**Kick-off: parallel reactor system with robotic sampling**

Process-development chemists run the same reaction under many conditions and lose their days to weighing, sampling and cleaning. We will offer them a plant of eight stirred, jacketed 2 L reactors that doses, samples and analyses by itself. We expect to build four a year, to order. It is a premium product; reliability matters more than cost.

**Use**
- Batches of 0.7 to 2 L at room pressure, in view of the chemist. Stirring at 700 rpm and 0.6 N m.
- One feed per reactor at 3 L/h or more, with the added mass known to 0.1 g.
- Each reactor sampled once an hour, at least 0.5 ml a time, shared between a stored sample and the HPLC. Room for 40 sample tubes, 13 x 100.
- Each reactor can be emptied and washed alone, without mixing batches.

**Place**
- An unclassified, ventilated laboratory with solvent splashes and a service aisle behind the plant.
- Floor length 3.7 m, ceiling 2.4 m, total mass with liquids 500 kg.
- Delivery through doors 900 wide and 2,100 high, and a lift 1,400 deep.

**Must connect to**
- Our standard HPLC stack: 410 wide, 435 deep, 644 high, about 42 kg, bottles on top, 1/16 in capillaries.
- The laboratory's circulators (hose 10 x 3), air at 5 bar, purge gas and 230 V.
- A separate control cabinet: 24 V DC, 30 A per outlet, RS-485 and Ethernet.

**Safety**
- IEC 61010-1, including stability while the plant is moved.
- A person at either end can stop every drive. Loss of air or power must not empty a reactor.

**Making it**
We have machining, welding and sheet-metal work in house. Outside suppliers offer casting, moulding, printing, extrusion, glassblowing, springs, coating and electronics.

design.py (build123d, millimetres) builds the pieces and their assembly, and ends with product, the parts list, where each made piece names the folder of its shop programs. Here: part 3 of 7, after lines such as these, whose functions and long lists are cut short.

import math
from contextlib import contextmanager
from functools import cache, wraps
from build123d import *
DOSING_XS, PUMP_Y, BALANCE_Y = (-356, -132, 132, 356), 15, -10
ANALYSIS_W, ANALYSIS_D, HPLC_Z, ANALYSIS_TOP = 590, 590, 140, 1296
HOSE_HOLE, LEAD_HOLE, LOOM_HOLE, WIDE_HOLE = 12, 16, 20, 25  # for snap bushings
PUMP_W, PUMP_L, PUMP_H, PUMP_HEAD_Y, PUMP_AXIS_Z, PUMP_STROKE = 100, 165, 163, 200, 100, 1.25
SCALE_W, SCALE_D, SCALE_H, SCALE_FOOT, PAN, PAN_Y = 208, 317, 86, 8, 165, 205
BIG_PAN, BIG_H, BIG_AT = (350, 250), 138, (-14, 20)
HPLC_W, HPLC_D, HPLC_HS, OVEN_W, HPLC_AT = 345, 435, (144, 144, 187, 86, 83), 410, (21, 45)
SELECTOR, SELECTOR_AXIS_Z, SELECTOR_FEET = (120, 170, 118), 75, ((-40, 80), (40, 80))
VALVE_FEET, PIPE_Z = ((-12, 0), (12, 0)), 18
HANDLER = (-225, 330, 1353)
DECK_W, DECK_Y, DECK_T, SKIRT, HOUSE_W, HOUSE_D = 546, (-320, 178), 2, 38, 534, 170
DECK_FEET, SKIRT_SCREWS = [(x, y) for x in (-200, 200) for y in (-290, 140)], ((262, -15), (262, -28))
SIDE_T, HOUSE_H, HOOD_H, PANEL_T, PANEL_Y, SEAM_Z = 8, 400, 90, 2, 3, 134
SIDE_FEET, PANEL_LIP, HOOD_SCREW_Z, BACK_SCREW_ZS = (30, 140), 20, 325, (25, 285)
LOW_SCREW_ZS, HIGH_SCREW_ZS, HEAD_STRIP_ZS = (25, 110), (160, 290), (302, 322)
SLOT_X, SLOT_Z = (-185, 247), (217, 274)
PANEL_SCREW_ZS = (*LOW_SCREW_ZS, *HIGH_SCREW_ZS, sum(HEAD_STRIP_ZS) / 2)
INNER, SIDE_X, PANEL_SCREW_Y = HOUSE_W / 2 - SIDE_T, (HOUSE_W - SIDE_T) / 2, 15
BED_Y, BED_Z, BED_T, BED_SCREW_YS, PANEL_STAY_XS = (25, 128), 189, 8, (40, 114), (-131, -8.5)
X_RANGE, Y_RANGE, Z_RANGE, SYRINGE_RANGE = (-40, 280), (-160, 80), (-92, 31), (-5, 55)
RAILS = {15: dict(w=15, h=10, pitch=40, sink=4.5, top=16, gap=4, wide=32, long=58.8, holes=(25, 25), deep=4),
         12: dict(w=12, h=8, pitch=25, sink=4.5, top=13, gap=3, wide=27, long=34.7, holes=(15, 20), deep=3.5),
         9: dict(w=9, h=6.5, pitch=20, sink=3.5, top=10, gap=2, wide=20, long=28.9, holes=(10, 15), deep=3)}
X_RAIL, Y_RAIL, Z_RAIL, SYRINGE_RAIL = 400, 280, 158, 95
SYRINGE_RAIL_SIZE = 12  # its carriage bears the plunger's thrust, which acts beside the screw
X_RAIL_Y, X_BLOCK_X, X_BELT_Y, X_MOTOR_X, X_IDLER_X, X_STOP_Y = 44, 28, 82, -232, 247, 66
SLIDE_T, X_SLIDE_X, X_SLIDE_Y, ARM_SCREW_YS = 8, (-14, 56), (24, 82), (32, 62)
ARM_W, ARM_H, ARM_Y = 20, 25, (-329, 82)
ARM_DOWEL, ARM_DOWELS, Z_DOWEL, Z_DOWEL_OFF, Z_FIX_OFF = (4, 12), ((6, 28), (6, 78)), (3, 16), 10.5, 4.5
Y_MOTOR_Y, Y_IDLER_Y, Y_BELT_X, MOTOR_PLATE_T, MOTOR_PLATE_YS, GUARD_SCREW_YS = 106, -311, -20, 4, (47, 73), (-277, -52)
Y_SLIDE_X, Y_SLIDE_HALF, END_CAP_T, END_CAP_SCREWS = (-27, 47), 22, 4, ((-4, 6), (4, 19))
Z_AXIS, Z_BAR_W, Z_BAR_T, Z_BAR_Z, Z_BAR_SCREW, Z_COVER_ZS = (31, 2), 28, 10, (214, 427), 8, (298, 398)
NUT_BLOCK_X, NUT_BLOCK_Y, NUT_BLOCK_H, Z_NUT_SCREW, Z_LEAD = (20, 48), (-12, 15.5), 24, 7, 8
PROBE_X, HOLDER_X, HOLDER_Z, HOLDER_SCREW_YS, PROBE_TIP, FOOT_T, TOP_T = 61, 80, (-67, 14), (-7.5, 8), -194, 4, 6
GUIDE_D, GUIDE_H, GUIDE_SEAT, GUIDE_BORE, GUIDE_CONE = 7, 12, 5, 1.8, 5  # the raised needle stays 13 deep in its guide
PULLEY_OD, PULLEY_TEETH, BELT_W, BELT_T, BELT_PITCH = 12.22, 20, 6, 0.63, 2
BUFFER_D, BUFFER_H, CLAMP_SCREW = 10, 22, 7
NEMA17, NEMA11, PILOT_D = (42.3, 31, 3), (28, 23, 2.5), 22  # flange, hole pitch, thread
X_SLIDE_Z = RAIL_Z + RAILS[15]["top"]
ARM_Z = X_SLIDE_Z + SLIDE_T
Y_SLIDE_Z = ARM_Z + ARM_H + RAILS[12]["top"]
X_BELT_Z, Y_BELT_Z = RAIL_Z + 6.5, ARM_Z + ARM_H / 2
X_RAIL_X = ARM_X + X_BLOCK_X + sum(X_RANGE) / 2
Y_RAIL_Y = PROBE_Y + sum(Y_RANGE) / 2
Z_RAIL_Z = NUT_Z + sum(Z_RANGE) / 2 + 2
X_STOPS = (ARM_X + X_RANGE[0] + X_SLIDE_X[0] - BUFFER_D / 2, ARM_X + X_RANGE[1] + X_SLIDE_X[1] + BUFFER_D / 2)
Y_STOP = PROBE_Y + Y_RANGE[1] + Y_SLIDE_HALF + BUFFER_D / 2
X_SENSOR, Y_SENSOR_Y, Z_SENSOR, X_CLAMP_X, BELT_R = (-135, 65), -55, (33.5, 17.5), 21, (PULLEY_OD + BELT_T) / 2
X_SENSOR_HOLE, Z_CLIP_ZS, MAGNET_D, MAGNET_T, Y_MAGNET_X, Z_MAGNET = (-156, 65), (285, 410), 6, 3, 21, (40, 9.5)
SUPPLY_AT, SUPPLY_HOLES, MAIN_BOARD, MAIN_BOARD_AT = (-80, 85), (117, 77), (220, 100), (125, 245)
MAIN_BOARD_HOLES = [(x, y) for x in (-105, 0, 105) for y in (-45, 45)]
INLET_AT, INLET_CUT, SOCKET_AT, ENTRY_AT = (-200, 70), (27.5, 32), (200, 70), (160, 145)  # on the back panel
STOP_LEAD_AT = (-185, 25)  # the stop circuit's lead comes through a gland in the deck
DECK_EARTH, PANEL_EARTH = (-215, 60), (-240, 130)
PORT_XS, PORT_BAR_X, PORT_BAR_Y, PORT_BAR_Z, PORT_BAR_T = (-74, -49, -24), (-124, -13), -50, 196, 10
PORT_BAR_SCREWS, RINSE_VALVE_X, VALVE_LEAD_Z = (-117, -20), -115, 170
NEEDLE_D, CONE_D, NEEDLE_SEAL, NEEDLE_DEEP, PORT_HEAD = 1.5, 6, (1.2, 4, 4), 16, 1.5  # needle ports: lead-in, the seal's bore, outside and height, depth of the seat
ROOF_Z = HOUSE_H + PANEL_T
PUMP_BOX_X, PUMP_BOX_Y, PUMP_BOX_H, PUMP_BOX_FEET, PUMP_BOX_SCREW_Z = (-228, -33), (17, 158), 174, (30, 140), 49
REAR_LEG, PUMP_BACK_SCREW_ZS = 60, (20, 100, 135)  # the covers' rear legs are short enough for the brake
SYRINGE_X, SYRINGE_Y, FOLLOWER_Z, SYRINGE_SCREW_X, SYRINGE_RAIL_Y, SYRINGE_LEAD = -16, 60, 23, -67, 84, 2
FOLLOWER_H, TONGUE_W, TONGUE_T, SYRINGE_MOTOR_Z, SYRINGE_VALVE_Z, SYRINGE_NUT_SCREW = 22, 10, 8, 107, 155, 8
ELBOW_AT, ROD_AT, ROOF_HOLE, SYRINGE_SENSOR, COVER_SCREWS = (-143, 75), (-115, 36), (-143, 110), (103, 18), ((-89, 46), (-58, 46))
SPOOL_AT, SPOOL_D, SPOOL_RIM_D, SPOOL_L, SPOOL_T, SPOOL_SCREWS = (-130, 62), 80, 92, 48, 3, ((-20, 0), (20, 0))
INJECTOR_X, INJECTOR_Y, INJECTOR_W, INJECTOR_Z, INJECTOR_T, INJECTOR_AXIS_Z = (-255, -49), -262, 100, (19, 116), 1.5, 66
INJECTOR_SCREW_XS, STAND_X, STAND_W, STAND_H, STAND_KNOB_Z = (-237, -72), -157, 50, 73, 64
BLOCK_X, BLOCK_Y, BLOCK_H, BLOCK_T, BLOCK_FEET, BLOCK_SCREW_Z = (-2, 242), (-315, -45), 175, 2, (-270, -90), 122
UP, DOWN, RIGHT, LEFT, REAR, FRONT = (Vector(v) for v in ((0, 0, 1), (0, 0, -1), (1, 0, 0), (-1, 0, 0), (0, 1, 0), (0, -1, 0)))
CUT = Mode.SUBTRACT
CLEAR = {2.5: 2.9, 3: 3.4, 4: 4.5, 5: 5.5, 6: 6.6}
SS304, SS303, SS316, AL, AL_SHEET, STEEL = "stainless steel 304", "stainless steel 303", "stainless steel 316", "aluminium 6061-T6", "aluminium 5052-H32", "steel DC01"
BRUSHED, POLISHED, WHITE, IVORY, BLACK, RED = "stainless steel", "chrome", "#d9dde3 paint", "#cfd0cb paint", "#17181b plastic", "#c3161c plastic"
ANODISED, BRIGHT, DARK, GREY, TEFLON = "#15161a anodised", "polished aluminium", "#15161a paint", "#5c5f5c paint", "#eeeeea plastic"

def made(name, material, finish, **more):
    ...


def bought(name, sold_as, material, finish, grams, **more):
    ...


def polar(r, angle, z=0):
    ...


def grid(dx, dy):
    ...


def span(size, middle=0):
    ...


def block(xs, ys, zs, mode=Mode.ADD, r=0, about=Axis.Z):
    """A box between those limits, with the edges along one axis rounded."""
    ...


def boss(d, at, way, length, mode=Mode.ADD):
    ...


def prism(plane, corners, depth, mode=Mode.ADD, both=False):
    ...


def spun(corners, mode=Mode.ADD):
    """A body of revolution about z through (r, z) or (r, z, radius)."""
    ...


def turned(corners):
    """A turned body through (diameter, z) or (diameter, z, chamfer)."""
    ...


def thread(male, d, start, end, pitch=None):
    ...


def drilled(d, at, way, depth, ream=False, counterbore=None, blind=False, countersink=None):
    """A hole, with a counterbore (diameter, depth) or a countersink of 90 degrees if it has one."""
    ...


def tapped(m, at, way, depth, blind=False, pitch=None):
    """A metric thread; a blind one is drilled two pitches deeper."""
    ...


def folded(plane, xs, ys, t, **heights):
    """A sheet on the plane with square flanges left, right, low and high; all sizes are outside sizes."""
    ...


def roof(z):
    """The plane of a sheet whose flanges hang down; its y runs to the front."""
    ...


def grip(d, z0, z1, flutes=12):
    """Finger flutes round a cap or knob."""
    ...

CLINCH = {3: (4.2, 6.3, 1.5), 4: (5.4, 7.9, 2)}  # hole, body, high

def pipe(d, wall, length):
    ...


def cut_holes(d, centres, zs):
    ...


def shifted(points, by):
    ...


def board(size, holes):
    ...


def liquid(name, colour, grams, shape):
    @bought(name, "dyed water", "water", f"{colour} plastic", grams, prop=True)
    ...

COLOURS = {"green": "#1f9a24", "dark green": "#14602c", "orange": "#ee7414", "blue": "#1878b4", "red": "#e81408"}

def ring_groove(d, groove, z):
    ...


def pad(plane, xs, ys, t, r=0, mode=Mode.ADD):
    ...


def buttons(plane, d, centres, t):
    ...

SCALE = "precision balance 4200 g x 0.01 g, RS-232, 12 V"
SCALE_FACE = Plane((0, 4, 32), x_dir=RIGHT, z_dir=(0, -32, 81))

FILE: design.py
@bought("Balance case", SCALE, "ABS", "#cbcdc2 plastic", 1700)
def make_balance_case():
    with BuildPart() as part:
        prism(Plane.YZ, [(0, 16), (SCALE_D, 16), (SCALE_D, 64, 8), (85, 64), (4, 32)], SCALE_W / 2, both=True)
        block(span(SCALE_W), (0, SCALE_D), (0, 80), Mode.INTERSECT, r=12)
        with BuildSketch(Plane.XY.offset(64)):
            with Locations((0, PAN_Y)):
                RectangleRounded(PAN + 30, PAN + 40, 12)
        with BuildSketch(Plane.XY.offset(SCALE_H - 4)):
            with Locations((0, PAN_Y)):
                RectangleRounded(PAN + 14, PAN + 14, 8)
        loft()
        boss(6, (0, 0, 23), REAR, 3, CUT)  # cap of the front screw
    return part.part


@bought("Balance base", SCALE, "aluminium", "#34352f plastic", 900)
def make_balance_base():
    with BuildPart() as part:  # with the display's window
        block(span(SCALE_W - 4), (2, SCALE_D - 2), (SCALE_FOOT, 16), r=11)
        for x, y in grid(150, 230):
            boss(22, (x, y + SCALE_D / 2, 0), UP, SCALE_FOOT)
        pad(SCALE_FACE.offset(1), (-78, 38), (34, 68), 0.6)
        buttons(SCALE_FACE.offset(1), 10, [(x, y) for x in (53, 66, 79) for y in (30, 58)], 1)
        for x in range(-68, 40, 24):  # function keys
            pad(SCALE_FACE.offset(1), span(18, x), (18, 27), 0.6, r=2)
    return part.part


@bought("Balance keypad", SCALE, "PET", "#8fb0b0 plastic", 20)
def make_balance_keypad():
    with BuildPart() as part:
        pad(SCALE_FACE, span(SCALE_W - 30), (12, 78), 1, r=4)
    return part.part


@bought("Balance pan", SCALE, SS304, POLISHED, 380)
def make_balance_pan():
    with BuildPart() as part:
        block(span(PAN), span(PAN, PAN_Y), (SCALE_H - 4, SCALE_H), r=5)
    return part.part


BIG_SCALE = "platform balance 32 kg x 0.1 g, RS-232, 12 V"
BIG_FACE, BIG_PAN_Y = Plane((18, 0, 48), x_dir=RIGHT, z_dir=(0, -4, 3)), 195


@bought("Large balance base", BIG_SCALE, "aluminium", "#1d2228 plastic", 5200)
def make_large_balance_base():
    with BuildPart() as part:  # with the display's window
        block((-160, 150), span(BIG_PAN[1] - 20, BIG_PAN_Y), (8, BIG_H - 50), r=15)
        for x, y in grid(260, 180):
            boss(30, (x, y + BIG_PAN_Y, 0), UP, 8)
        pad(BIG_FACE, (-84, 66), (32, 62), 1)
        buttons(BIG_FACE, 13, [(x, 15) for x in range(-82, 80, 31)], 1.5)
    return part.part


@bought("Large balance console", BIG_SCALE, "ABS", "#aeb8bf plastic", 700)
def make_large_balance_console():
    with BuildPart() as part:
        pad(BIG_FACE, span(254), (0, 80), -16, r=8)
        block(span(215, 18), (22, 80), (6, 56), r=8)
    return part.part


@bought("Large balance pan", BIG_SCALE, SS304, POLISHED, 1600)
def make_large_balance_pan():
    with BuildPart() as part:
        block(span(BIG_PAN[0]), span(BIG_PAN[1], BIG_PAN_Y), (BIG_H - 50, BIG_H), r=25)
        fillet(part.edges().group_by(Axis.Z)[-1], 4)
        boss(8, (0, BIG_PAN_Y - BIG_PAN[1] / 2, BIG_H - 14), FRONT, 1.5)  # head of the pan's screw
    return part.part


# Diameter at the foot and at the rim, height, level of the liquid
BEAKERS = {"600 ml": (88, 88, 135, 90), "1000 ml": (104, 104, 152, 98), "1200 ml": (106, 126, 166, 110), "5000 ml": (160, 190, 268, 167)}
BEAKER_WALL = 2


def cup(size):
    foot, rim, high, _ = BEAKERS[size]
    with BuildPart(mode=Mode.PRIVATE) as spout:
        with Locations((rim / 2 - rim / 9, 0, high)):
            Cone(1, rim / 4.6, high / 4, align=(Align.CENTER, Align.CENTER, Align.MAX))
    spun([(0, 0), (foot / 2, 0, 8), (rim / 2, high - 6), (rim / 2 + 4, high), (0, high)])
    add(spout.part)
    spun([(0, BEAKER_WALL), (foot / 2 - BEAKER_WALL, BEAKER_WALL, 6), (rim / 2 - BEAKER_WALL, high - 6), (rim / 2 + 2, high), (0, high)], CUT)
    with Locations((0, 0, 4)):
        add(spout.part, mode=CUT)
    for k in range(2, 9):  # graduation, at front and rear
        z = high * k / 10
        r = foot / 2 + (rim - foot) / 2 * z / (high - 6)
        for side in (-1, 1):
            block(span(20), (side * (r - 0.4), side * (r + 2)), span(1, z), CUT)


@cache
def beaker(size):
    @bought(f"Beaker {size}", f"beaker {size} with spout", "glass", "clear", round(BEAKERS[size][1] * BEAKERS[size][2] / 60))
    def make_beaker():
        with BuildPart() as part:
            cup(size)
        return part.part
    return make_beaker


@bought("Jug", "measuring jug 5000 ml", "PP", "clear", 420)
def make_jug():
    with BuildPart() as part:
        cup("5000 ml")
        prism(Plane.XZ, [(-93, 258), (-142, 252, 22), (-130, 146, 26), (-86, 126), (-87, 138), (-119, 154, 16), (-129, 241, 12), (-93, 246)], 9, both=True)
    return part.part

@cache
def feed(size, colour):
    foot, rim, high, level = BEAKERS[size]
    top = foot / 2 - BEAKER_WALL + (rim - foot) / 2 * (level - BEAKER_WALL) / (high - 6 - BEAKER_WALL)

    def shape():
        spun([(0, BEAKER_WALL), (foot / 2 - BEAKER_WALL, BEAKER_WALL, 6), (top, level), (0, level)])
        boss(12, (0, SUCTION_OFF, 12), UP, level, CUT)
    return liquid(f"Feed {size} {colour}", COLOURS[colour], round(math.pi * top * top * level / 1000), shape)


SUCTION_OFF = PUMP_Y + PUMP_HEAD_Y - BALANCE_Y - PAN_Y


def bottle(d, shoulder, high, neck, wall=3):
    spun([(0, 0), (d / 2, 0, 8), (d / 2, shoulder, d / 3), (neck / 2, shoulder + 0.6 * (d - neck) / 2 + 8), (neck / 2, high), (neck / 2 - wall, high), (neck / 2 - wall, shoulder + 0.6 * (d - neck) / 2 + 6),
          (d / 2 - wall, shoulder - 2, d / 3 - wall), (d / 2 - wall, wall, 5), (0, wall)])
    thread(True, neck, (0, 0, high), (0, 0, high - 14), 4)


def bottle_cap(neck, d, high):
    spun([(4, 0), (neck / 2, 0), (neck / 2, 4 - high), (d / 2, 4 - high), (d / 2, 4, 3), (4, 4)])
    grip(d, 4 - high, 0, 14)
    thread(False, neck, (0, 0, 0), (0, 0, -16), 4)


REAGENT_H, REAGENT_XS, SOLVENT_H, SOLVENT_AT, RINSE_AT = 168, (78, 160), 292, (-3, 150), (100, 300)


REAGENT = "reagent, 250 ml in a laboratory bottle GL45"


@bought("Reagent bottle", REAGENT, "glass", "clear", 190)
def make_reagent_bottle():
    with BuildPart() as part:
        bottle(68, 104, REAGENT_H, 45)
    return part.part


@bought("Reagent", REAGENT, "water", "#2a060c plastic", 250)
def make_reagent():
    with BuildPart() as part:
        spun([(0, 3), (31, 3, 5), (31, 88), (5, 88), (5, 14), (0, 14)])
    return part.part


@bought("Rinse bottle", "laboratory bottle 250 ml, GL45", "glass", "clear", 190)
def make_rinse_bottle():
    with BuildPart() as part:
        bottle(68, 104, REAGENT_H, 45)
    return part.part


@bought("Reagent cap", "screw cap GL45, tall, with tube port", "PBT-GF30", "#a3141e plastic", 28)
def make_reagent_cap():
    with BuildPart() as part:
        bottle_cap(45, 52, 46)
    return part.part


@bought("Rinse cap", "solvent safety cap GL45 with tube port", "PP", "#8d8b8c plastic", 26)
def make_rinse_cap():
    with BuildPart() as part:
        bottle_cap(45, 54, 27)
    return part.part


@bought("Solvent bottle", "Winchester bottle 2.5 L, amber", "glass", "#1c0d06 plastic", 1100)
def make_solvent_bottle():
    with BuildPart() as part:
        bottle(132, 210, SOLVENT_H, 40)
    return part.part


@bought("Solvent cap", "solvent safety cap GL40 with tube port", "PP", "#8d8b8c plastic", 24)
def make_solvent_cap():
    with BuildPart() as part:
        bottle_cap(40, 50, 27)
    return part.part


HPLC = "HPLC stack 230 V 600 W: degasser, quaternary pump, column oven, UV detector, hand controller"
HPLC_ZS = [sum(HPLC_HS[:k]) for k in range(6)]
HPLC_WINDOWS = [((-173, 62), (45, 103)), ((-173, -62), (344, 418)), ((62, 168), (344, 418))]
HPLC_STRIP, HPLC_FRONT, HPLC_TRAY_Z = 16, 25, HPLC_ZS[4] + 12
HANDSET = Plane.XZ.offset(48)


@bought("HPLC modules", HPLC, "steel", "#b4b3b4 plastic", 40000)
def make_hplc_modules():
    with BuildPart() as part:
        for k, (low, high) in enumerate(zip(HPLC_ZS, HPLC_ZS[1:])):
            wide = OVEN_W if k == 1 else HPLC_W
            block(span(HPLC_W - 22), (0, HPLC_D - HPLC_FRONT), (low + 2 * (k > 0), high))
            block(span(HPLC_W - 40), (8, HPLC_D - 35), (low, low + 2))
            block(span(wide), (-HPLC_FRONT, 40 if k == 1 else 20), (low + HPLC_STRIP, high - HPLC_STRIP), r=6)
        block(span(HPLC_W - 50), (14, HPLC_D - 40), (HPLC_TRAY_Z, HPLC_ZS[5]), CUT, r=8)
        for xs, zs in HPLC_WINDOWS:
            block(xs, (-HPLC_FRONT, 30), zs, CUT)
        for z in HPLC_WINDOWS[1][1]:  # seams of the pump's door
            block(span(HPLC_W), (-HPLC_FRONT, 1 - HPLC_FRONT), span(1, z), CUT)
        boss(14, (-HPLC_W / 2, 0, HPLC_ZS[3] + 40), LEFT, 12)  # the degasser's drain nipple
        prism(HANDSET, [(4, 628, 6), (4, 528, 12), (91, 492, 150), (178, 528, 12), (178, 628, 6)], -23)
    return part.part


@bought("HPLC bays", HPLC, "steel", "#242427 plastic", 500)
def make_hplc_bays():
    with BuildPart() as part:  # the dark bays behind the windows, the grips between the modules and the keys
        for xs, zs in HPLC_WINDOWS:
            block((max(xs[0], -161), min(xs[1], 161)), (27, 30), zs)
        for low, high in zip(HPLC_ZS, HPLC_ZS[1:]):
            for z in (low + 9, high - 7):
                block(span(124), (-1, 0), span(7, z))
            block((135, 148), (-1, 0), span(5, high - 8))
        buttons(Plane.XZ.offset(HPLC_FRONT), 6, [(OVEN_W / 2 - 14, z) for z in (HPLC_ZS[1] + 28, HPLC_ZS[2] - 28)], 1)  # screws of the oven's cover
        buttons(HANDSET, 10, [(x, 556) for x in range(36, 170, 25)] + [(38, 534), (58, 534), (124, 534), (142, 534), (163, 534)], 2)
        for xs, zs in (((76, 106), (510, 528)), ((76, 106), (532, 544)), ((162, 170), (570, 604)), ((156, 170), (610, 618))):  # cursor, menu and scroll keys
            pad(HANDSET, xs, zs, 2, r=3)
    return part.part


@bought("HPLC pump heads", HPLC, SS316, "#77777a paint", 1300)
def make_hplc_pump_heads():
    with BuildPart() as part:  # damper, pump head and flow cell
        boss(62, (-112, 27, 380), FRONT, 22)
        for angle in range(0, 360, 45):
            p = polar(23, angle)
            boss(8, (p.X - 112, 5, p.Y + 380), REAR, 5, CUT)
        block((68, 125), (0, 27), (356, 408), r=4, about=Axis.Y)
        boss(44, (-85, 27, 74), FRONT, 20)
        block((-30, 45), (10, 27), (58, 72))
    return part.part


@bought("HPLC screen", HPLC, "glass", "#4b7560 plastic", 50)
def make_hplc_screen():
    with BuildPart() as part:
        pad(HANDSET, (30, 150), (572, 620), 1)
    return part.part


SELECTOR_VALVE = "eight-port selector valve with stepper actuator 24 V 1.5 A, 1 N m, and Hall index at port 1"
SELECTOR_PORTS = range(0, 360, 45)


@bought("Selector actuator", SELECTOR_VALVE, "aluminium", "#131316 paint", 1500)
def make_selector_actuator():
    with BuildPart() as part:
        block(span(SELECTOR[0]), (0, SELECTOR[1]), (0, SELECTOR[2]), r=4, about=Axis.Y)
        boss(12.1, (0, 0, SELECTOR_AXIS_Z), REAR, 30, CUT)
        for x, y in SELECTOR_FEET:
            tapped(5, (x, y, 0), UP, 12)
    return part.part


@bought("Selector head", SELECTOR_VALVE, "PTFE", "#dcdcc0 plastic", 110)
def make_selector_head():
    with BuildPart() as part:
        boss(46, (0, 0, SELECTOR_AXIS_Z), FRONT, 34)
        for p in (polar(1, a) for a in SELECTOR_PORTS):
            boss(8, (20 * p.X, -25, SELECTOR_AXIS_Z + 20 * p.Y), (p.X, 0, p.Y), 13)
        boss(22.1, (0, 0, SELECTOR_AXIS_Z), FRONT, 20.1, CUT)
    return part.part


@bought("Selector rotor", SELECTOR_VALVE, "PTFE", TEFLON, 25)
def make_selector_rotor():
    with BuildPart() as part:
        boss(22, (0, -0.1, SELECTOR_AXIS_Z), FRONT, 19.9)
        boss(12, (0, -0.1, SELECTOR_AXIS_Z), REAR, 30)
        block(span(2), (-20, -18), (SELECTOR_AXIS_Z, SELECTOR_AXIS_Z + 9), CUT)
    return part.part


WASH_VALVE, GAS_VALVE = "2/2 solenoid valve for wash liquid, 24 V 8 W", "2/2 solenoid valve for purge gas, 24 V 4 W"


def valve_feet():
    for x, y in VALVE_FEET:
        tapped(4, (x, y, 0), UP, 8)


@bought("Wash valve body", WASH_VALVE, SS316, "#a9abb0 paint", 380)
def make_wash_valve_body():
    with BuildPart() as part:
        block(span(50), span(40), (0, 44), r=4)
        boss(14, (25, 0, PIPE_Z), RIGHT, 22)
        boss(14, (-25, 0, PIPE_Z), LEFT, 8)
        valve_feet()
    return part.part


@bought("Wash valve coil", WASH_VALVE, "PA6", BLACK, 190)
def make_wash_valve_coil():
    with BuildPart() as part:
        block((-26, 28), span(42), (44, 86), r=5)
        block((28, 64), span(32), (42, 82), r=4)
        boss(30, (0, 0, 86), UP, 7)
    return part.part


@bought("Gas valve body", GAS_VALVE, SS316, BRUSHED, 120)
def make_gas_valve_body():
    with BuildPart() as part:
        block(span(36), span(22), (0, 28), r=2)
        boss(15, (-28, 0, PIPE_Z), RIGHT, 56)
        boss(10, (-28, 0, PIPE_Z), RIGHT, 10, CUT)
        valve_feet()
    return part.part


@bought("Gas valve coil", GAS_VALVE, "PA6", BLACK, 80)
def make_gas_valve_coil():
    with BuildPart() as part:
        block(span(38), span(26), (28, 64), r=6, about=Axis.Y)
        boss(14, (0, 0, 64), UP, 10)
    return part.part


GAS_PIPE_D, GAS_PIPE_WALL, GAS_PIPE_L, SWITCH_X = 10, 1, 46, -69


@made("Gas pipe", SS316, BRUSHED)
def make_gas_pipe():
    with BuildPart() as part:
        pipe(GAS_PIPE_D, GAS_PIPE_WALL, GAS_PIPE_L)
    return part.part


@bought("Pressure switch", "pressure switch 0.2 to 2 bar on a 10 mm compression cross", SS316, "#8a8884 paint", 260)
def make_pressure_switch():
    with BuildPart() as part:
        boss(15, (-16, 0, 0), RIGHT, 32)
        spun([(0, 0), (6, 0), (6, 18), (14, 20), (14, 42), (0, 42)])
        block(span(38), span(36), (42, 96), r=6)
        block(span(28), span(28), (96, 105), r=5)
        boss(12, (0, 0, 0), REAR, 16)  # to the reactors
        for x in (-15, 15):  # ribs and screws of the cover
            block(span(5, x), (-20, -17), (44, 92), r=1)
            boss(7, (x, -17, 52), FRONT, 5)
        boss(13, (-22, 0, 74), RIGHT, 44)
        boss(10, (16, 0, 0), LEFT, 11, CUT)
    return part.part


# ================================================================ liquid handler: guides, motors and belts
def rail_holes(size, length):
    pitch = RAILS[size]["pitch"]
    count = int((length - 10) // pitch) + 1
    return [(k - (count - 1) / 2) * pitch for k in range(count)]


def rail_section(size, length, play=0, mode=Mode.ADD):
    w, h = RAILS[size]["w"] / 2 + play, RAILS[size]["h"]
    half = [(w, -play), (w, 0.45 * h), (w - 1, 0.58 * h), (w - 1, 0.68 * h), (w, 0.8 * h), (w, h + play)]
    prism(Plane.YZ, half + [(-y, z) for y, z in reversed(half)], length / 2, mode, both=True)


def guide(name, size, length):
    """Miniature profile rail along x with its carriage."""
    r, sold_as = RAILS[size], f"profile rail and carriage miniature {size}, {length} long"

    @bought(f"{name} rail", sold_as, "bearing steel", "ground steel", round(r["w"] * r["h"] * length * 0.0068))
    def make_rail():
        with BuildPart() as part:
            rail_section(size, length)
            with Locations(*[(x, 0, r["h"]) for x in rail_holes(size, length)]):
                CounterBoreHole(1.75, 3, r["sink"])
        return part.part

    @bought(f"{name} carriage", sold_as, "bearing steel", "ground steel", round(r["wide"] * r["long"] * r["top"] * 0.0028))
    def make_carriage():
        with BuildPart() as part:
            block(span(r["long"] - 12), span(r["wide"]), (r["gap"], r["top"]))
            block(span(r["long"]), span(r["wide"] - 1), (r["gap"], r["top"] - 0.5))
            rail_section(size, r["long"], 0.05, CUT)
            for x, y in grid(*r["holes"]):
                tapped(3, (x, y, r["top"]), DOWN, r["deep"])
        return part.part
    return make_rail, make_carriage


X_GUIDE, Y_GUIDE, Z_GUIDE, SYRINGE_GUIDE = guide("X", 15, X_RAIL), guide("Y", 12, Y_RAIL), guide("Z", 9, Z_RAIL), guide("Syringe", SYRINGE_RAIL_SIZE, SYRINGE_RAIL)


def stepper_body(frame, length, top=0):
    side = frame[0]
    for inset, zs in ((0, (top - 8, top)), (0.6, (top - length + 9, top - 8)), (0, (top - length, top - length + 9))):
        a, b = side / 2 - inset / 2, side * 0.39 - inset
        prism(Plane.XY.offset(zs[0]), [(a, -b), (a, b), (b, a), (-b, a), (-a, b), (-a, -b), (-b, -a), (b, -a)], zs[1] - zs[0])


def stepper(name, sold_as, frame, length, shaft, grams):
    @bought(name, sold_as, "laminated steel", DARK, grams)
    def make_stepper():
        with BuildPart() as part:
            stepper_body(frame, length)
            boss(PILOT_D, (0, 0, 0), UP, 2)
            boss(shaft + 0.1, (0, 0, 2), DOWN, length - 4, CUT)
            for x, y in grid(frame[1], frame[1]):
                tapped(frame[2], (x, y, 0), DOWN, 4.5)
        return part.part
    return make_stepper


def rotor(name, sold_as, d, zs, grams, flat=0, screw_lead=0):
    @bought(name, sold_as, SS303, "ground steel", grams)
    def make_rotor():
        with BuildPart() as part:
            boss(d, (0, 0, zs[0]), UP, zs[1] - zs[0])
            if flat:
                block(span(d), (d / 2 - flat, d), (zs[1] - 15, zs[1]), CUT)
            if screw_lead:
                thread(True, d, (0, 0, 3), (0, 0, zs[1]), 2)
        return part.part
    return make_rotor


def lead_nut(name, sold_as, d, barrel, rim, rim_t, m, r, grams):
    """The flange lies on z = 0, the barrel hangs below it."""
    @bought(name, sold_as, "brass", "brass", grams)
    def make_nut():
        with BuildPart() as part:
            boss(rim, (0, 0, 0), UP, rim_t)
            boss(barrel, (0, 0, 0), DOWN, 10)
            tapped(d, (0, 0, rim_t), DOWN, 10 + rim_t, pitch=2)
            for y in (-r, r):
                tapped(m, (0, y, 0), UP, rim_t)
        return part.part
    return make_nut


BELT_MOTOR, Z_MOTOR, SYRINGE_MOTOR = "NEMA stepper motor 17, 42 x 40, D shaft 5, 0.42 N m, 1.7 A", "lead screw stepper motor 11 x 44, Tr6 x 8, 160 long, 0.095 N m, 0.7 A", "lead screw stepper motor 17 x 34, Tr8 x 2, 100 long, 0.26 N m, 1.3 A"
make_belt_motor, make_belt_motor_shaft = stepper("Belt motor", BELT_MOTOR, NEMA17, 40, 5, 270), rotor("Belt motor shaft", BELT_MOTOR, 5, (-33.9, 24), 10, flat=0.5)
make_z_motor, make_z_screw = stepper("Z motor", Z_MOTOR, NEMA11, 44, 6, 160), rotor("Z screw", Z_MOTOR, 6, (-37.9, 164), 40, screw_lead=Z_LEAD)
make_syringe_motor, make_syringe_screw = stepper("Syringe motor", SYRINGE_MOTOR, NEMA17, 34, 8, 214), rotor("Syringe screw", SYRINGE_MOTOR, 8, (-27.9, 100), 40, screw_lead=SYRINGE_LEAD)
make_z_nut, make_syringe_nut = lead_nut("Z nut", Z_MOTOR, 6, 9, 19, 4, 2.5, Z_NUT_SCREW, 11), lead_nut("Syringe nut", SYRINGE_MOTOR, 8, 10.2, 22, 3.5, 3, SYRINGE_NUT_SCREW, 14)


def toothed_wheel():
    boss(PULLEY_OD, (0, 0, -3.5), UP, 7)
    with PolarLocations(PULLEY_OD / 2, PULLEY_TEETH):
        Box(1.5, 1.15, 7, mode=CUT)
    for z in (-4.5, 3.5):
        boss(16, (0, 0, z), UP, 1)


@bought("Pulley", "flanged toothed pulley, 20 teeth of 2 mm pitch, bore 5, one set screw", "aluminium", "aluminium", 6)
def make_pulley():
    with BuildPart() as part:
        toothed_wheel()
        boss(16, (0, 0, 4.5), UP, 7)
        boss(5, (0, 0, -4.5), UP, 16, CUT)
        tapped(3, (0, 8, 8), FRONT, 6)
    return part.part


IDLER, IDLER_H, IDLER_MID = "idler pulley GT2, 20 teeth, on two ball bearings, with sleeve for M4", 11.5, 6.5


@bought("Idler wheel", IDLER, "aluminium", "aluminium", 4)
def make_idler_wheel():
    with BuildPart() as part:
        toothed_wheel()
        boss(7.06, (0, 0, -4.5), UP, 9, CUT)
    return part.part


@bought("Idler sleeve", IDLER, "steel", "steel", 3)
def make_idler_sleeve():
    with BuildPart() as part:
        spun([(2.1, -IDLER_MID), (4.5, -IDLER_MID), (4.5, -4.55), (3.5, -4.55), (3.5, 4.55), (4.5, 4.55), (4.5, IDLER_H - IDLER_MID), (2.1, IDLER_H - IDLER_MID)])
    return part.part


IDLER_SPACER = -Y_BELT_X - ARM_W / 2 - IDLER_MID


@bought("Idler spacer", f"spacer sleeve 4.2 x 8 x {IDLER_SPACER}", "aluminium", "aluminium", 1)
def make_idler_spacer():
    with BuildPart() as part:
        pipe(8, 1.9, IDLER_SPACER)
    return part.part


def belt(name, centres):
    @bought(name, f"timing belt GT2, 6 wide, {round(2 * centres + PULLEY_TEETH * BELT_PITCH)} long", "rubber", "black rubber", round(centres / 60), flexible=True)
    def make_belt():
        with BuildPart() as part:  # an open length whose ends meet in the tensioning clamp; drawn closed and without its teeth
            with BuildSketch():
                with Locations((centres / 2, 0)):
                    SlotCenterToCenter(centres, PULLEY_OD + 2 * BELT_T)
                    SlotCenterToCenter(centres, PULLEY_OD, mode=CUT)
            extrude(amount=BELT_W / 2, both=True)
        return part.part
    return make_belt


make_x_belt, make_y_belt = belt("X belt", X_IDLER_X - X_MOTOR_X), belt("Y belt", Y_MOTOR_Y - Y_IDLER_Y)


def clamp_block(high):
    block(span(22), span(10), (-high, 0), r=1.5)
    for x in (-CLAMP_SCREW, CLAMP_SCREW):
        tapped(3, (x, 0, 0), DOWN, 5.5)


@bought("X belt clamp", "toothed clamp with tensioner for GT2 belt, upright", "aluminium", "aluminium", 8)
def make_x_belt_clamp():
    with BuildPart() as part:
        clamp_block(14)
        block(span(22), span(BELT_T), (-14, X_BELT_Z + BELT_W / 2 - X_SLIDE_Z), CUT)
    return part.part


@bought("Y belt clamp", "toothed clamp with tensioner for GT2 belt, flat", "aluminium", "aluminium", 12)
def make_y_belt_clamp():
    with BuildPart() as part:
        clamp_block(23)
        block(span(22), (-5, BELT_W / 2), span(BELT_T, Y_BELT_Z + BELT_R - Y_SLIDE_Z), CUT)
    return part.part


@bought("End stop", f"polyurethane stop buffer {BUFFER_D} x {BUFFER_H} with stud M4", "steel", "black rubber", 4)
def make_end_stop():
    with BuildPart() as part:
        spun([(0, -4), (2, -4), (2, 0), (BUFFER_D / 2, 0), (BUFFER_D / 2, BUFFER_H), (0, BUFFER_H)])
        thread(True, 4, (0, 0, 0), (0, 0, -4))
    return part.part


@bought("Home sensor", "flat Hall-effect switch 22 x 8 x 6, 24 V, NPN, 5 mT", "PBT-GF30", "#c9a514 plastic", 4)
def make_home_sensor():
    with BuildPart() as part:
        block(span(22), span(8), (0, 6))
        drilled(3.2, (0, 0, 6), DOWN, 6, counterbore=(5.8, 3))
    return part.part


# ================================================================ liquid handler: deck and housing
BLOCK_END_XS = (BLOCK_X[0] + SIDE_T / 2, BLOCK_X[1] - SIDE_T / 2)
STAND_SCREWS = [(STAND_X, INJECTOR_Y + y) for y in (-25, 25)]


@made("Deck", STEEL, IVORY)
def make_deck():
    with BuildPart() as part:
        folded(roof(0), span(DECK_W), (-DECK_Y[1], -DECK_Y[0]), DECK_T, left=SKIRT, right=SKIRT, low=SKIRT, high=SKIRT)
        cut_holes(CLEAR[5], DECK_FEET, (-DECK_T, 0))
        cut_holes(CLEAR[4], [(x, y) for x in BLOCK_END_XS for y in BLOCK_FEET] + [DECK_EARTH], (-DECK_T, 0))
        cut_holes(CLEAR[3], shifted(grid(*SUPPLY_HOLES), SUPPLY_AT), (-DECK_T, 0))
        cut_holes(CLINCH[4][0], STAND_SCREWS, (-DECK_T, 0))
        cut_holes(12.5, [STOP_LEAD_AT], (-DECK_T, 0))
        for x, z in SKIRT_SCREWS:
            boss(CLINCH[3][0], (x, DECK_Y[0], z), REAR, DECK_T, CUT)
        for x, y in ((x, y) for x in (-SIDE_X, SIDE_X) for y in SIDE_FEET):
            drilled(CLEAR[4], (x, y, 0), DOWN, DECK_T)
    return part.part


DECK_FOOT_H = HANDLER[2] - DECK_T - ANALYSIS_TOP


@bought("Deck foot", f"instrument foot 26 x {DECK_FOOT_H} with rubber sole and insert M5", "PA6", BLACK, 36)
def make_deck_foot():
    with BuildPart() as part:
        spun([(0, 0), (13, 0), (13, -DECK_FOOT_H, 2), (0, -DECK_FOOT_H)])
        tapped(5, (0, 0, 0), DOWN, 12)
    return part.part


def end_plate(ys, high):
    """An upright plate across x, whose upper corners clear the bends of the cover that is screwed to its edges."""
    prism(Plane.YZ, [(ys[0], 0), (ys[1], 0), (ys[1], high, 3), (ys[0], high, 3)], SIDE_T / 2, both=True)


def edge_holes(ys, feet, front, back):
    for y in feet:
        tapped(4, (0, y, 0), UP, 11, blind=True)
    for z in front:
        tapped(3, (0, ys[0], z), REAR, 8, blind=True)
    for z in back:
        tapped(3, (0, ys[1], z), FRONT, 8, blind=True)


@made("Side plate", AL, IVORY)
def make_side_plate():
    with BuildPart() as part:
        end_plate((0, HOUSE_D), HOUSE_H)
        edge_holes((0, HOUSE_D), SIDE_FEET, [HOOD_SCREW_Z], [HOOD_SCREW_Z, *BACK_SCREW_ZS])
        for z in PANEL_SCREW_ZS:
            tapped(3, (SIDE_T / 2, PANEL_SCREW_Y, z), LEFT, SIDE_T)
        for y in BED_SCREW_YS:
            drilled(CLEAR[4], (SIDE_T / 2, y, BED_Z + BED_T / 2), LEFT, SIDE_T)
    return part.part


def front_panel(zs, screws):
    folded(Plane((0, PANEL_Y, 0), x_dir=LEFT, z_dir=REAR), span(2 * INNER), zs, PANEL_T, left=PANEL_LIP, right=PANEL_LIP)
    for z in screws:
        boss(CLEAR[3], (-INNER, PANEL_SCREW_Y, z), RIGHT, 2 * INNER, CUT)


@made("Lower panel", AL_SHEET, IVORY)
def make_lower_panel():
    with BuildPart() as part:
        front_panel((0.5, SEAM_Z - 1), LOW_SCREW_ZS)
    return part.part


@made("Head strip", AL_SHEET, IVORY)
def make_head_strip():
    with BuildPart() as part:  # closes the frame round the slot panel; its upper half lies behind the hood
        front_panel(HEAD_STRIP_ZS, PANEL_SCREW_ZS[-1:])
    return part.part


@made("Slot panel", AL_SHEET, IVORY)
def make_slot_panel():
    with BuildPart() as part:
        front_panel((SEAM_Z + 1, HEAD_STRIP_ZS[0] - 1), HIGH_SCREW_ZS)
        block(SLOT_X, (0, 10), SLOT_Z, CUT, r=2, about=Axis.Y)
        for x in PORT_BAR_SCREWS:
            boss(CLEAR[3], (x, 0, PORT_BAR_Z + PORT_BAR_T / 2), REAR, 10, CUT)
        for x in PANEL_STAY_XS:  # stays to the X bed, which take the probe's push on the port bar
            boss(CLEAR[4], (x, 0, BED_Z + BED_T / 2), REAR, 10, CUT)
        boss(HOSE_HOLE, (RINSE_VALVE_X, 0, VALVE_LEAD_Z), REAR, 10, CUT)  # behind the rinse valve
    return part.part


INLET_SCREWS = [(-20, 0), (20, 0)]


@made("Back panel", AL_SHEET, "#2a2b2c paint")
def make_back_panel():
    with BuildPart() as part:
        block(span(HOUSE_W), (0, PANEL_T), (0.5, ROOF_Z - HOOD_H - 0.5), r=2, about=Axis.Y)
        holes = [(CLEAR[3], (x, z)) for x in (-SIDE_X, SIDE_X) for z in BACK_SCREW_ZS] + [(CLINCH[3][0], p) for p in shifted(MAIN_BOARD_HOLES, MAIN_BOARD_AT) + shifted(INLET_SCREWS, INLET_AT)]
        for d, (x, z) in holes + [(16.2, SOCKET_AT), (WIDE_HOLE, ENTRY_AT), (CLEAR[4], PANEL_EARTH)]:
            boss(d, (x, 0, z), REAR, PANEL_T, CUT)
        block(span(INLET_CUT[0], INLET_AT[0]), (0, PANEL_T), span(INLET_CUT[1], INLET_AT[1]), CUT, r=2, about=Axis.Y)  # IEC 60320 C14 with fuse drawer
        for x in range(-130, 131, 20):  # vents
            block(span(5, x), (0, PANEL_T), (40, 110), CUT, r=2, about=Axis.Y)
    return part.part


PUMP_BOX_XS = (PUMP_BOX_X[0] + SIDE_T / 2, PUMP_BOX_X[1] - SIDE_T / 2)


def wrap(xs, ys, top, t, screw_xs, front, rear=None):
    """A cover folded down at front and rear; each leg is given by its length and the height of its screws."""
    rear = rear or front
    folded(roof(top), xs, (-ys[1], -ys[0]), t, low=rear[0], high=front[0])
    for x in screw_xs:
        boss(CLEAR[3], (x, ys[0], front[1]), REAR, t, CUT)
        boss(CLEAR[3], (x, ys[1], rear[1]), FRONT, t, CUT)


@made("Hood", AL_SHEET, GREY)
def make_hood():
    with BuildPart() as part:
        wrap(span(HOUSE_W), (-PANEL_T, HOUSE_D + PANEL_T), 0, PANEL_T, (-SIDE_X, SIDE_X), (HOOD_H, HOOD_SCREW_Z - ROOF_Z))
        cut_holes(CLEAR[4], [(x, y) for x in PUMP_BOX_XS for y in PUMP_BOX_FEET], (-PANEL_T, 0))
        cut_holes(LOOM_HOLE, [ROOF_HOLE], (-PANEL_T, 0))
    return part.part


@bought("Power supply", "enclosed power supply 24 V 150 W, 6.5 A, 159 x 97 x 30, with terminal cover", "aluminium", "aluminium", 480)
def make_power_supply():
    with BuildPart() as part:
        block(span(159), span(97), (0, 30))
        block((-80, -64), (-47, 47), (17, 30), CUT)
        for x, y in grid(*SUPPLY_HOLES):  # a screw may enter 2
            tapped(3, (x, y, 0), UP, 3)
    return part.part


@bought("Mains inlet", "IEC appliance inlet C14, 10 A, with fuse, screwed, 6.3 mm tabs", "PA6", BLACK, 18)
def make_mains_inlet():  # holds a T 4 A fuse
    with BuildPart() as part:
        block(span(INLET_CUT[0] - 0.4), span(INLET_CUT[1] - 0.4), (-24, 0), r=2.3)
        for x, y in ((-7, 3), (0, 7), (7, 3)):
            block(span(0.8, x), span(6.3, y), (-32, -24))
        block(span(50), span(36), (0, 3), r=6)
        block(span(23), span(15.5, 5), (-13, 3), CUT, r=2)
        block(span(24), span(8, -10), (3, 4), r=1)
        cut_holes(CLEAR[3], INLET_SCREWS, (0, 3))
    return part.part


BOOT_L = 42


@bought("Inlet boot", "insulating boot for a fused IEC inlet, with a collar that grips the leads", "rubber EPDM", "black rubber", 7)
def make_inlet_boot():
    wide, high = (size - 0.5 for size in INLET_CUT)
    with BuildPart() as part:
        block(span(wide + 3), span(high + 3), (-BOOT_L, -6), r=3.8)
        block(span(wide), span(high), (1.5 - BOOT_L, -6), CUT, r=2.3)
        block(span(12), (-5, 11), (-BOOT_L, -6), CUT, r=3)
    return part.part


@made("Main board", "FR4", "green")
def make_main_board():
    with BuildPart() as part:
        board(MAIN_BOARD, MAIN_BOARD_HOLES)
    return part.part


# ================================================================ liquid handler: the three axes
def motor_holes(frame, at, way, t, counterbore=None):
    side = Plane(Vector(at), z_dir=Vector(way))
    drilled(PILOT_D + 0.2, at, way, t)
    for p in grid(frame[1], frame[1]):
        drilled(CLEAR[frame[2]], side.from_local_coords(p), way, t, counterbore=counterbore)


@made("X bed", AL, ANODISED)
def make_x_bed():
    with BuildPart() as part:  # cut from milled tooling plate
        block(span(2 * INNER), BED_Y, (-BED_T, 0))
        motor_holes(NEMA17, (X_MOTOR_X, X_BELT_Y, 0), DOWN, BED_T)
        drilled(10, (*X_SENSOR_HOLE, 0), DOWN, BED_T)
        for x, y in [(X_RAIL_X + x, X_RAIL_Y) for x in rail_holes(15, X_RAIL)] + [X_SENSOR]:
            tapped(3, (x, y, 0), DOWN, BED_T)
        for x, y in [(x, X_STOP_Y) for x in X_STOPS] + [(X_IDLER_X, X_BELT_Y)]:
            tapped(4, (x, y, 0), DOWN, BED_T)
        for side, y in ((side, y) for side in (-1, 1) for y in BED_SCREW_YS):
            tapped(4, (side * INNER, y, -BED_T / 2), (-side, 0, 0), 10, blind=True)
        for x in PANEL_STAY_XS:
            tapped(4, (x, BED_Y[0], -BED_T / 2), REAR, 10, blind=True)
    return part.part


SUNK, ARM_SUNK = (6, 3), (10, 2.5)  # counterbores for M3 and M5


@made("X slide", AL, ANODISED)
def make_x_slide():
    with BuildPart() as part:
        block(X_SLIDE_X, X_SLIDE_Y, (0, SLIDE_T), r=3)
        for x, y in shifted(grid(*RAILS[15]["holes"]), (X_BLOCK_X, X_RAIL_Y)):
            drilled(CLEAR[3], (x, y, SLIDE_T), DOWN, SLIDE_T, counterbore=SUNK)
        for x in (-CLAMP_SCREW, CLAMP_SCREW):
            drilled(CLEAR[3], (X_CLAMP_X + x, X_BELT_Y - BELT_R, SLIDE_T), DOWN, SLIDE_T)
        for y in ARM_SCREW_YS:
            tapped(5, (0, y, SLIDE_T), DOWN, SLIDE_T)
        for x, y in ARM_DOWELS:
            drilled(ARM_DOWEL[0], (x, y, SLIDE_T), DOWN, SLIDE_T, ream=True)
    return part.part


@made("Y arm", AL, ANODISED)
def make_y_arm():
    with BuildPart() as part:
        block(span(ARM_W), ARM_Y, (0, ARM_H))
        for y in rail_holes(12, Y_RAIL):
            tapped(3, (0, Y_RAIL_Y + y, ARM_H), DOWN, 8, blind=True)
        tapped(4, (0, Y_STOP, ARM_H), DOWN, 7, blind=True)
        for y in ARM_SCREW_YS:
            drilled(CLEAR[5], (0, y, ARM_H), DOWN, ARM_H, counterbore=ARM_SUNK)
        for x, y in ARM_DOWELS:
            drilled(ARM_DOWEL[0] + 0.02, (x, y, 0), UP, ARM_DOWEL[1] - SLIDE_T + 2, ream=True, blind=True)
        for y in (Y_IDLER_Y, *MOTOR_PLATE_YS):
            tapped(4, (-ARM_W / 2, y, ARM_H / 2), RIGHT, 12, blind=True)
        tapped(3, (ARM_W / 2, Y_SENSOR_Y, ARM_H / 2), LEFT, 7, blind=True)
        for y in GUARD_SCREW_YS:
            tapped(3, (0, y, 0), UP, 7, blind=True)
        for x, z in END_CAP_SCREWS:
            tapped(3, (x, ARM_Y[0], z), REAR, 8, blind=True)
    return part.part


@made("Y motor plate", AL, ANODISED)
def make_y_motor_plate():
    tongue, root = MOTOR_PLATE_YS[0] - 7 - Y_MOTOR_Y, ARM_H / 2 - 1
    with BuildPart() as part:
        prism(Plane.YZ, [(-22, -22, 2), (22, -22, 2), (22, 22, 2), (-22, 22, 2), (-22, root), (tongue, root, 2), (tongue, -root, 2), (-22, -root)], -MOTOR_PLATE_T)
        motor_holes(NEMA17, (0, 0, 0), LEFT, MOTOR_PLATE_T)
        for y in MOTOR_PLATE_YS:
            drilled(CLEAR[4], (0, y - Y_MOTOR_Y, 0), LEFT, MOTOR_PLATE_T)
    return part.part


GUARD_X, GUARD_T, FRONT_STOP_X = -31, 1, -12


@made("Belt guard", AL_SHEET, ANODISED)
def make_belt_guard():
    with BuildPart() as part:
        folded(Plane.XY.offset(-GUARD_T), (GUARD_X, ARM_W / 2), (ARM_Y[0] + 0.5, -6), GUARD_T, left=37)
        cut_holes(CLEAR[3], [(0, y) for y in GUARD_SCREW_YS], (-GUARD_T, 0))
    return part.part


@made("Arm cap", AL, ANODISED)
def make_arm_cap():
    with BuildPart() as part:
        block((GUARD_X - 1, ARM_W / 2 + 2), (-END_CAP_T, 0), (-3, Y_SLIDE_Z + SLIDE_T + 3 - ARM_Z), r=4, about=Axis.Y)
        for x, z in END_CAP_SCREWS:
            drilled(CLEAR[3], (x, 0, z), FRONT, END_CAP_T)
        tapped(4, (FRONT_STOP_X, 0, Y_SLIDE_Z + SLIDE_T / 2 - ARM_Z), FRONT, END_CAP_T)
    return part.part


Z_BAR_SCREW_XS, Z_BAR_Y = (Z_AXIS[0] - Z_BAR_SCREW, Z_AXIS[0] + Z_BAR_SCREW), -Y_SLIDE_HALF - Z_BAR_T / 2
Z_FIX_XS, Z_DOWEL_XS = span(2 * Z_FIX_OFF, Z_AXIS[0]), span(2 * Z_DOWEL_OFF, Z_AXIS[0])
Y_BLOCK_HOLES = grid(*reversed(RAILS[12]["holes"]))

@made("Y slide", AL, ANODISED)
def make_y_slide():
    with BuildPart() as part:
        block(Y_SLIDE_X, span(2 * Y_SLIDE_HALF), (0, SLIDE_T), r=2)
        motor_holes(NEMA11, (*Z_AXIS, SLIDE_T), DOWN, SLIDE_T, counterbore=(5, 3))
        for x, y in Y_BLOCK_HOLES:
            drilled(CLEAR[3], (x, y, SLIDE_T), DOWN, SLIDE_T, counterbore=SUNK)
        for y in (-CLAMP_SCREW, CLAMP_SCREW):
            drilled(CLEAR[3], (Y_BELT_X, y, SLIDE_T), DOWN, SLIDE_T)
        for x in Z_FIX_XS:
            tapped(3, (x, -Y_SLIDE_HALF, SLIDE_T / 2), REAR, 7, blind=True)
        for x in Z_DOWEL_XS:
            drilled(Z_DOWEL[0] + 0.02, (x, -Y_SLIDE_HALF, SLIDE_T / 2), REAR, Z_DOWEL[1] - Z_BAR_T + 1.5, ream=True, blind=True)
    return part.part


@made("Z column", AL, ANODISED)
def make_z_column():
    low, high = Z_BAR_Z
    with BuildPart() as part:
        block(span(Z_BAR_W), span(Z_BAR_T), (0, high - low))
        for z in rail_holes(9, Z_RAIL):
            tapped(3, (0, Z_BAR_T / 2, Z_RAIL_Z + z - low), FRONT, 6, blind=True)
        for side in (-1, 1):
            drilled(CLEAR[3], (side * Z_FIX_OFF, -Z_BAR_T / 2, Y_SLIDE_Z + SLIDE_T / 2 - low), REAR, Z_BAR_T)
            drilled(Z_DOWEL[0], (side * Z_DOWEL_OFF, -Z_BAR_T / 2, Y_SLIDE_Z + SLIDE_T / 2 - low), REAR, Z_BAR_T, ream=True)
        for x in (-Z_BAR_SCREW, Z_BAR_SCREW):
            tapped(3, (x, 0, 0), UP, 8, blind=True)
            tapped(3, (x, 0, high - low), DOWN, 8, blind=True)
        for z in Z_COVER_ZS:
            tapped(3, (-Z_BAR_W / 2, 0, z - low), RIGHT, 7, blind=True)
    return part.part


Z_LEFT, Z_FRONT, Z_COVER_Y = Z_AXIS[0] - Z_BAR_W / 2, -Y_SLIDE_HALF - Z_BAR_T, Y_SLIDE_HALF + 2 * GUARD_T


@made("Z top", AL, ANODISED)
def make_z_top():
    with BuildPart() as part:
        block(span(Z_BAR_W, Z_AXIS[0]), (Z_FRONT, Y_SLIDE_HALF), (0, TOP_T), r=2)
        for x in Z_BAR_SCREW_XS:
            drilled(CLEAR[3], (x, Z_BAR_Y, TOP_T), DOWN, TOP_T)
        tapped(3, (*Z_SENSOR, TOP_T), DOWN, TOP_T)
    return part.part


@made("Probe foot", AL, ANODISED)
def make_probe_foot():
    with BuildPart() as part:
        prism(Plane.XY, [(Z_LEFT, Z_FRONT, 2), (PROBE_X + 12, Z_FRONT, 8), (PROBE_X + 12, 14, 4), (PROBE_X - 11, 14, 4), (PROBE_X - 11, -Y_SLIDE_HALF + 3, 4), (Z_LEFT, -Y_SLIDE_HALF + 3, 2)], FOOT_T)
        for x in Z_BAR_SCREW_XS:
            drilled(CLEAR[3], (x, Z_BAR_Y, FOOT_T), DOWN, FOOT_T)
        drilled(GUIDE_SEAT, (PROBE_X, 0, FOOT_T), DOWN, FOOT_T, ream=True)
    return part.part


@made("Probe guide", "acetal (POM)", BLACK)
def make_probe_guide():
    seat = GUIDE_SEAT + 0.05
    with BuildPart() as part:  # pressed into the foot; at the end of the stroke it enters the holder's bore
        turned([(0, -FOOT_T), (seat, -FOOT_T, 0.4), (seat, 0), (GUIDE_D, 0), (GUIDE_D, GUIDE_H, 0.3), (0, GUIDE_H)])
        drilled(GUIDE_BORE, (0, 0, GUIDE_H), DOWN, GUIDE_H + FOOT_T, countersink=GUIDE_CONE)
    return part.part


@made("Z cover", AL_SHEET, ANODISED)
def make_z_cover():
    with BuildPart() as part:
        folded(Plane.YZ.offset(Z_LEFT - GUARD_T), (Z_FRONT, Z_COVER_Y), (Y_SLIDE_Z + SLIDE_T + 1, Z_BAR_Z[1] + TOP_T), GUARD_T, right=Z_BAR_W)
        for z in Z_COVER_ZS:
            boss(CLEAR[3], (Z_LEFT, Z_BAR_Y, z), LEFT, GUARD_T, CUT)
    return part.part


Z_BLOCK_HOLES = [(Z_AXIS[0] + x, z) for z, x in grid(*RAILS[9]["holes"])]


@made("Nut block", AL, ANODISED)
def make_nut_block():
    top = NUT_BLOCK_H / 2
    with BuildPart() as part:
        block(NUT_BLOCK_X, NUT_BLOCK_Y, span(NUT_BLOCK_H))
        drilled(9.2, (*Z_AXIS, top), DOWN, NUT_BLOCK_H)
        for y in (-Z_NUT_SCREW, Z_NUT_SCREW):
            drilled(CLEAR[2.5], (Z_AXIS[0], Z_AXIS[1] + y, top), DOWN, NUT_BLOCK_H)
        for x, z in Z_BLOCK_HOLES:
            drilled(CLEAR[3], (x, NUT_BLOCK_Y[1], z), FRONT, NUT_BLOCK_Y[1] - NUT_BLOCK_Y[0])
        for y in HOLDER_SCREW_YS:
            tapped(3, (NUT_BLOCK_X[1], y, 0), LEFT, 7, blind=True)
    return part.part


PROBE_SLEEVE, HOLDER_KNOB_Z, PROBE_GROOVE = 8, -10, (6.5, 4.2)  # the knob's stud enters a groove in the sleeve: diameter and width


@made("Probe holder", "acetal (POM)", "#b9b9b4 plastic")
def make_probe_holder():
    with BuildPart() as part:
        block((NUT_BLOCK_X[1], HOLDER_X), NUT_BLOCK_Y, HOLDER_Z, r=3, about=Axis.Y)
        drilled(PROBE_SLEEVE + 0.1, (PROBE_X, 0, HOLDER_Z[1]), DOWN, HOLDER_Z[1] - HOLDER_Z[0])
        for y in HOLDER_SCREW_YS:
            drilled(CLEAR[3], (HOLDER_X, y, 0), LEFT, HOLDER_X - NUT_BLOCK_X[1], counterbore=(6, 8))
        tapped(4, (PROBE_X, NUT_BLOCK_Y[0], HOLDER_KNOB_Z), REAR, 9)
    return part.part


@bought("Probe", "sampling probe 1.5 x 220, bevelled, with grooved insulating sleeve and 1/4-28 port", SS316, POLISHED, 12)
def make_probe():
    low, top = HOLDER_Z[0] + GUIDE_H, HOLDER_Z[1]
    sleeve = [(d / 2, z) for d, z in [(PROBE_SLEEVE, low), *ring_groove(PROBE_SLEEVE, PROBE_GROOVE, HOLDER_KNOB_Z), (PROBE_SLEEVE, top)]]
    with BuildPart() as part:
        spun([(0.4, PROBE_TIP), (NEEDLE_D / 2, PROBE_TIP + 3), (NEEDLE_D / 2, low), *sleeve, (6, top), (6, top + 10, 1), (0.4, top + 10)])
    return part.part


@made("Port bar", AL, ANODISED)
def make_port_bar():
    with BuildPart() as part:
        block(PORT_BAR_X, (PORT_BAR_Y - 12, PANEL_Y), (0, PORT_BAR_T), r=3)
        for x in PORT_XS:
            tapped(6, (x, PORT_BAR_Y, PORT_BAR_T), DOWN, PORT_BAR_T)
        tapped(5, (RINSE_VALVE_X, PORT_BAR_Y, PORT_BAR_T), DOWN, PORT_BAR_T)
        for x in PORT_BAR_SCREWS:
            tapped(3, (x, PANEL_Y, PORT_BAR_T / 2), FRONT, 8, blind=True)
    return part.part


SEAL_DEEP = 4 + NEEDLE_SEAL[2]


def needle_way(mouth, length):
    """From the mouth down: a cone that leads the needle in, the room of the seal, a seat for the needle's tip, and the passage."""
    bore, (_, seal, high) = NEEDLE_D / 2 + 0.05, NEEDLE_SEAL
    with BuildPart(mode=Mode.PRIVATE) as way:
        spun([(0, 0), (CONE_D / 2, 0), (bore, -3), (bore, high - SEAL_DEEP), (seal / 2, high - SEAL_DEEP), (seal / 2, -SEAL_DEEP), (bore, -SEAL_DEEP), (bore, 3 - NEEDLE_DEEP), (0.4, -NEEDLE_DEEP), (0.4, -length), (0, -length)])
    with Locations(mouth):
        add(way.part, mode=CUT)


def needle_seal(name, sold_as, mouth):
    @bought(name, sold_as, "rubber FFKM", "black rubber", 0.1)
    def make_needle_seal():  # grips the needle all round
        bore, outside, high = NEEDLE_SEAL
        with BuildPart(mode=Mode.PRIVATE) as ring:
            spun([(bore / 2, 0), (outside / 2, 0), (outside / 2, high), (NEEDLE_D / 2 + 0.05, high), (bore / 2, high - 1)])
        with BuildPart() as part:
            with Locations(Vector(mouth) + DOWN * SEAL_DEEP):
                add(ring.part)
        return part.part
    return make_needle_seal


PORT_TAIL = 52


def needle_port(name, inside):
    sold_as = f"needle port M6 for a {NEEDLE_D} needle, PEEK, with lead-in cone, FFKM seal, {inside} and tube stub 3"

    @bought(name, sold_as, "PEEK", "#26262a plastic", 3)
    def make_port():
        with BuildPart() as part:
            spun([(0, PORT_HEAD), (4.5, PORT_HEAD), (4.5, 0), (3, 0), (3, -12), (2.4, -12), (2.4, 10 - PORT_TAIL), (1.5, 10 - PORT_TAIL), (1.5, -PORT_TAIL), (0, -PORT_TAIL)])
            needle_way((0, 0, PORT_HEAD), PORT_HEAD + PORT_TAIL)
            thread(True, 6, (0, 0, 0), (0, 0, -12))
        return part.part
    return make_port, needle_seal(f"{name} seal", sold_as, (0, 0, PORT_HEAD))


# The sample's port is open both ways, so the syringe blows back and rinses the lines, at up to 12 bar; it stands above every batch, so nothing siphons out
TRANSFER_PORT = needle_port("Transfer port", "open bore")
REAGENT_PORT = needle_port("Reagent port", "check valve")  # the check valve keeps the line full when the needle leaves; it is not drawn


@bought("Rinse valve", "miniature 2/2 isolation valve 24 V 2 W with LED, stud M5", "PEEK", BLACK, 32)
def make_rinse_valve():
    with BuildPart() as part:
        block(span(17), span(17), (-42, 0), r=2)
        boss(5, (0, 0, 0), UP, 8)
        boss(4, (0, -8.5, -14), FRONT, 1)
        thread(True, 5, (0, 0, 0), (0, 0, 8))
    return part.part


# ================================================================ syringe pump (z from the hood's top)
PLATE_IN = PUMP_BOX_X[1] - SIDE_T
FOLLOWER_X, FOLLOWER_Y = (-81, PLATE_IN - RAILS[SYRINGE_RAIL_SIZE]["top"]), (47, 107)
TONGUE_Z = (-FOLLOWER_H / 2, TONGUE_T - FOLLOWER_H / 2)
SYRINGE_RAIL_Z = FOLLOWER_Z + sum(SYRINGE_RANGE) / 2
BRACKET_SCREW_YS, VALVE_SCREWS = span(16, SYRINGE_Y), [(SYRINGE_Y + y, SYRINGE_VALVE_Z + 11) for y in (-14, 14)]
FOLLOWER_HOLES = [(SYRINGE_RAIL_Y + y, z) for z, y in grid(*RAILS[SYRINGE_RAIL_SIZE]["holes"])]


def pump_plate():
    end_plate(PUMP_BOX_Y, PUMP_BOX_H)
    edge_holes(PUMP_BOX_Y, PUMP_BOX_FEET, [PUMP_BOX_SCREW_Z], PUMP_BACK_SCREW_ZS)


@made("Pump end plate", AL, "#b4b5b9 paint")
def make_pump_end_plate():
    with BuildPart() as part:
        pump_plate()
    return part.part


@made("Pump support plate", AL, "#b4b5b9 paint")
def make_pump_support_plate():
    face = SIDE_T / 2
    with BuildPart() as part:  # the slot's ends stop the follower
        pump_plate()
        block(span(SIDE_T), span(TONGUE_W + 4, SYRINGE_Y), [FOLLOWER_Z + a + b for a, b in zip(SYRINGE_RANGE, TONGUE_Z)], CUT, r=1.5, about=Axis.X)
        boss(26, (face, SYRINGE_Y, SYRINGE_VALVE_Z), LEFT, SIDE_T, CUT)
        for y, z in [(SYRINGE_RAIL_Y, SYRINGE_RAIL_Z + z) for z in rail_holes(SYRINGE_RAIL_SIZE, SYRINGE_RAIL)] + [SYRINGE_SENSOR]:
            tapped(3, (face, y, z), LEFT, SIDE_T)
        for y, z in VALVE_SCREWS + [(y, SYRINGE_MOTOR_Z - SLIDE_T / 2) for y in BRACKET_SCREW_YS]:
            drilled(CLEAR[3], (face, y, z), LEFT, SIDE_T)
    return part.part


@made("Pump cover", AL_SHEET, "#b4b5b9 paint")
def make_pump_cover():
    top, front = PUMP_BOX_H + PANEL_T, PUMP_BOX_Y[0] - PANEL_T
    with BuildPart() as part:
        wrap(PUMP_BOX_X, (front, PUMP_BOX_Y[1] + PANEL_T), top, PANEL_T, PUMP_BOX_XS, (top - 0.5, PUMP_BOX_SCREW_Z), (REAR_LEG, PUMP_BACK_SCREW_ZS[-1]))
        boss(16.2, (ELBOW_AT[0], front, ELBOW_AT[1]), REAR, PANEL_T, CUT)
        cut_holes(CLEAR[5], [ROD_AT], (PUMP_BOX_H, top))
        for x, z in COVER_SCREWS:
            boss(CLINCH[3][0], (x, front, z), REAR, PANEL_T, CUT)
    return part.part


@made("Pump back", AL_SHEET, "#b4b5b9 paint")
def make_pump_back():
    with BuildPart() as part:
        block(PUMP_BOX_X, (0, PANEL_T), (0.5, PUMP_BOX_H + PANEL_T - REAR_LEG - 0.5), r=2, about=Axis.Y)
        for x, z in ((x, z) for x in PUMP_BOX_XS for z in PUMP_BACK_SCREW_ZS[:-1]):
            boss(CLEAR[3], (x, 0, z), REAR, PANEL_T, CUT)
        for x, z in shifted(SPOOL_SCREWS, SPOOL_AT):
            boss(CLINCH[3][0], (x, 0, z), REAR, PANEL_T, CUT)
    return part.part
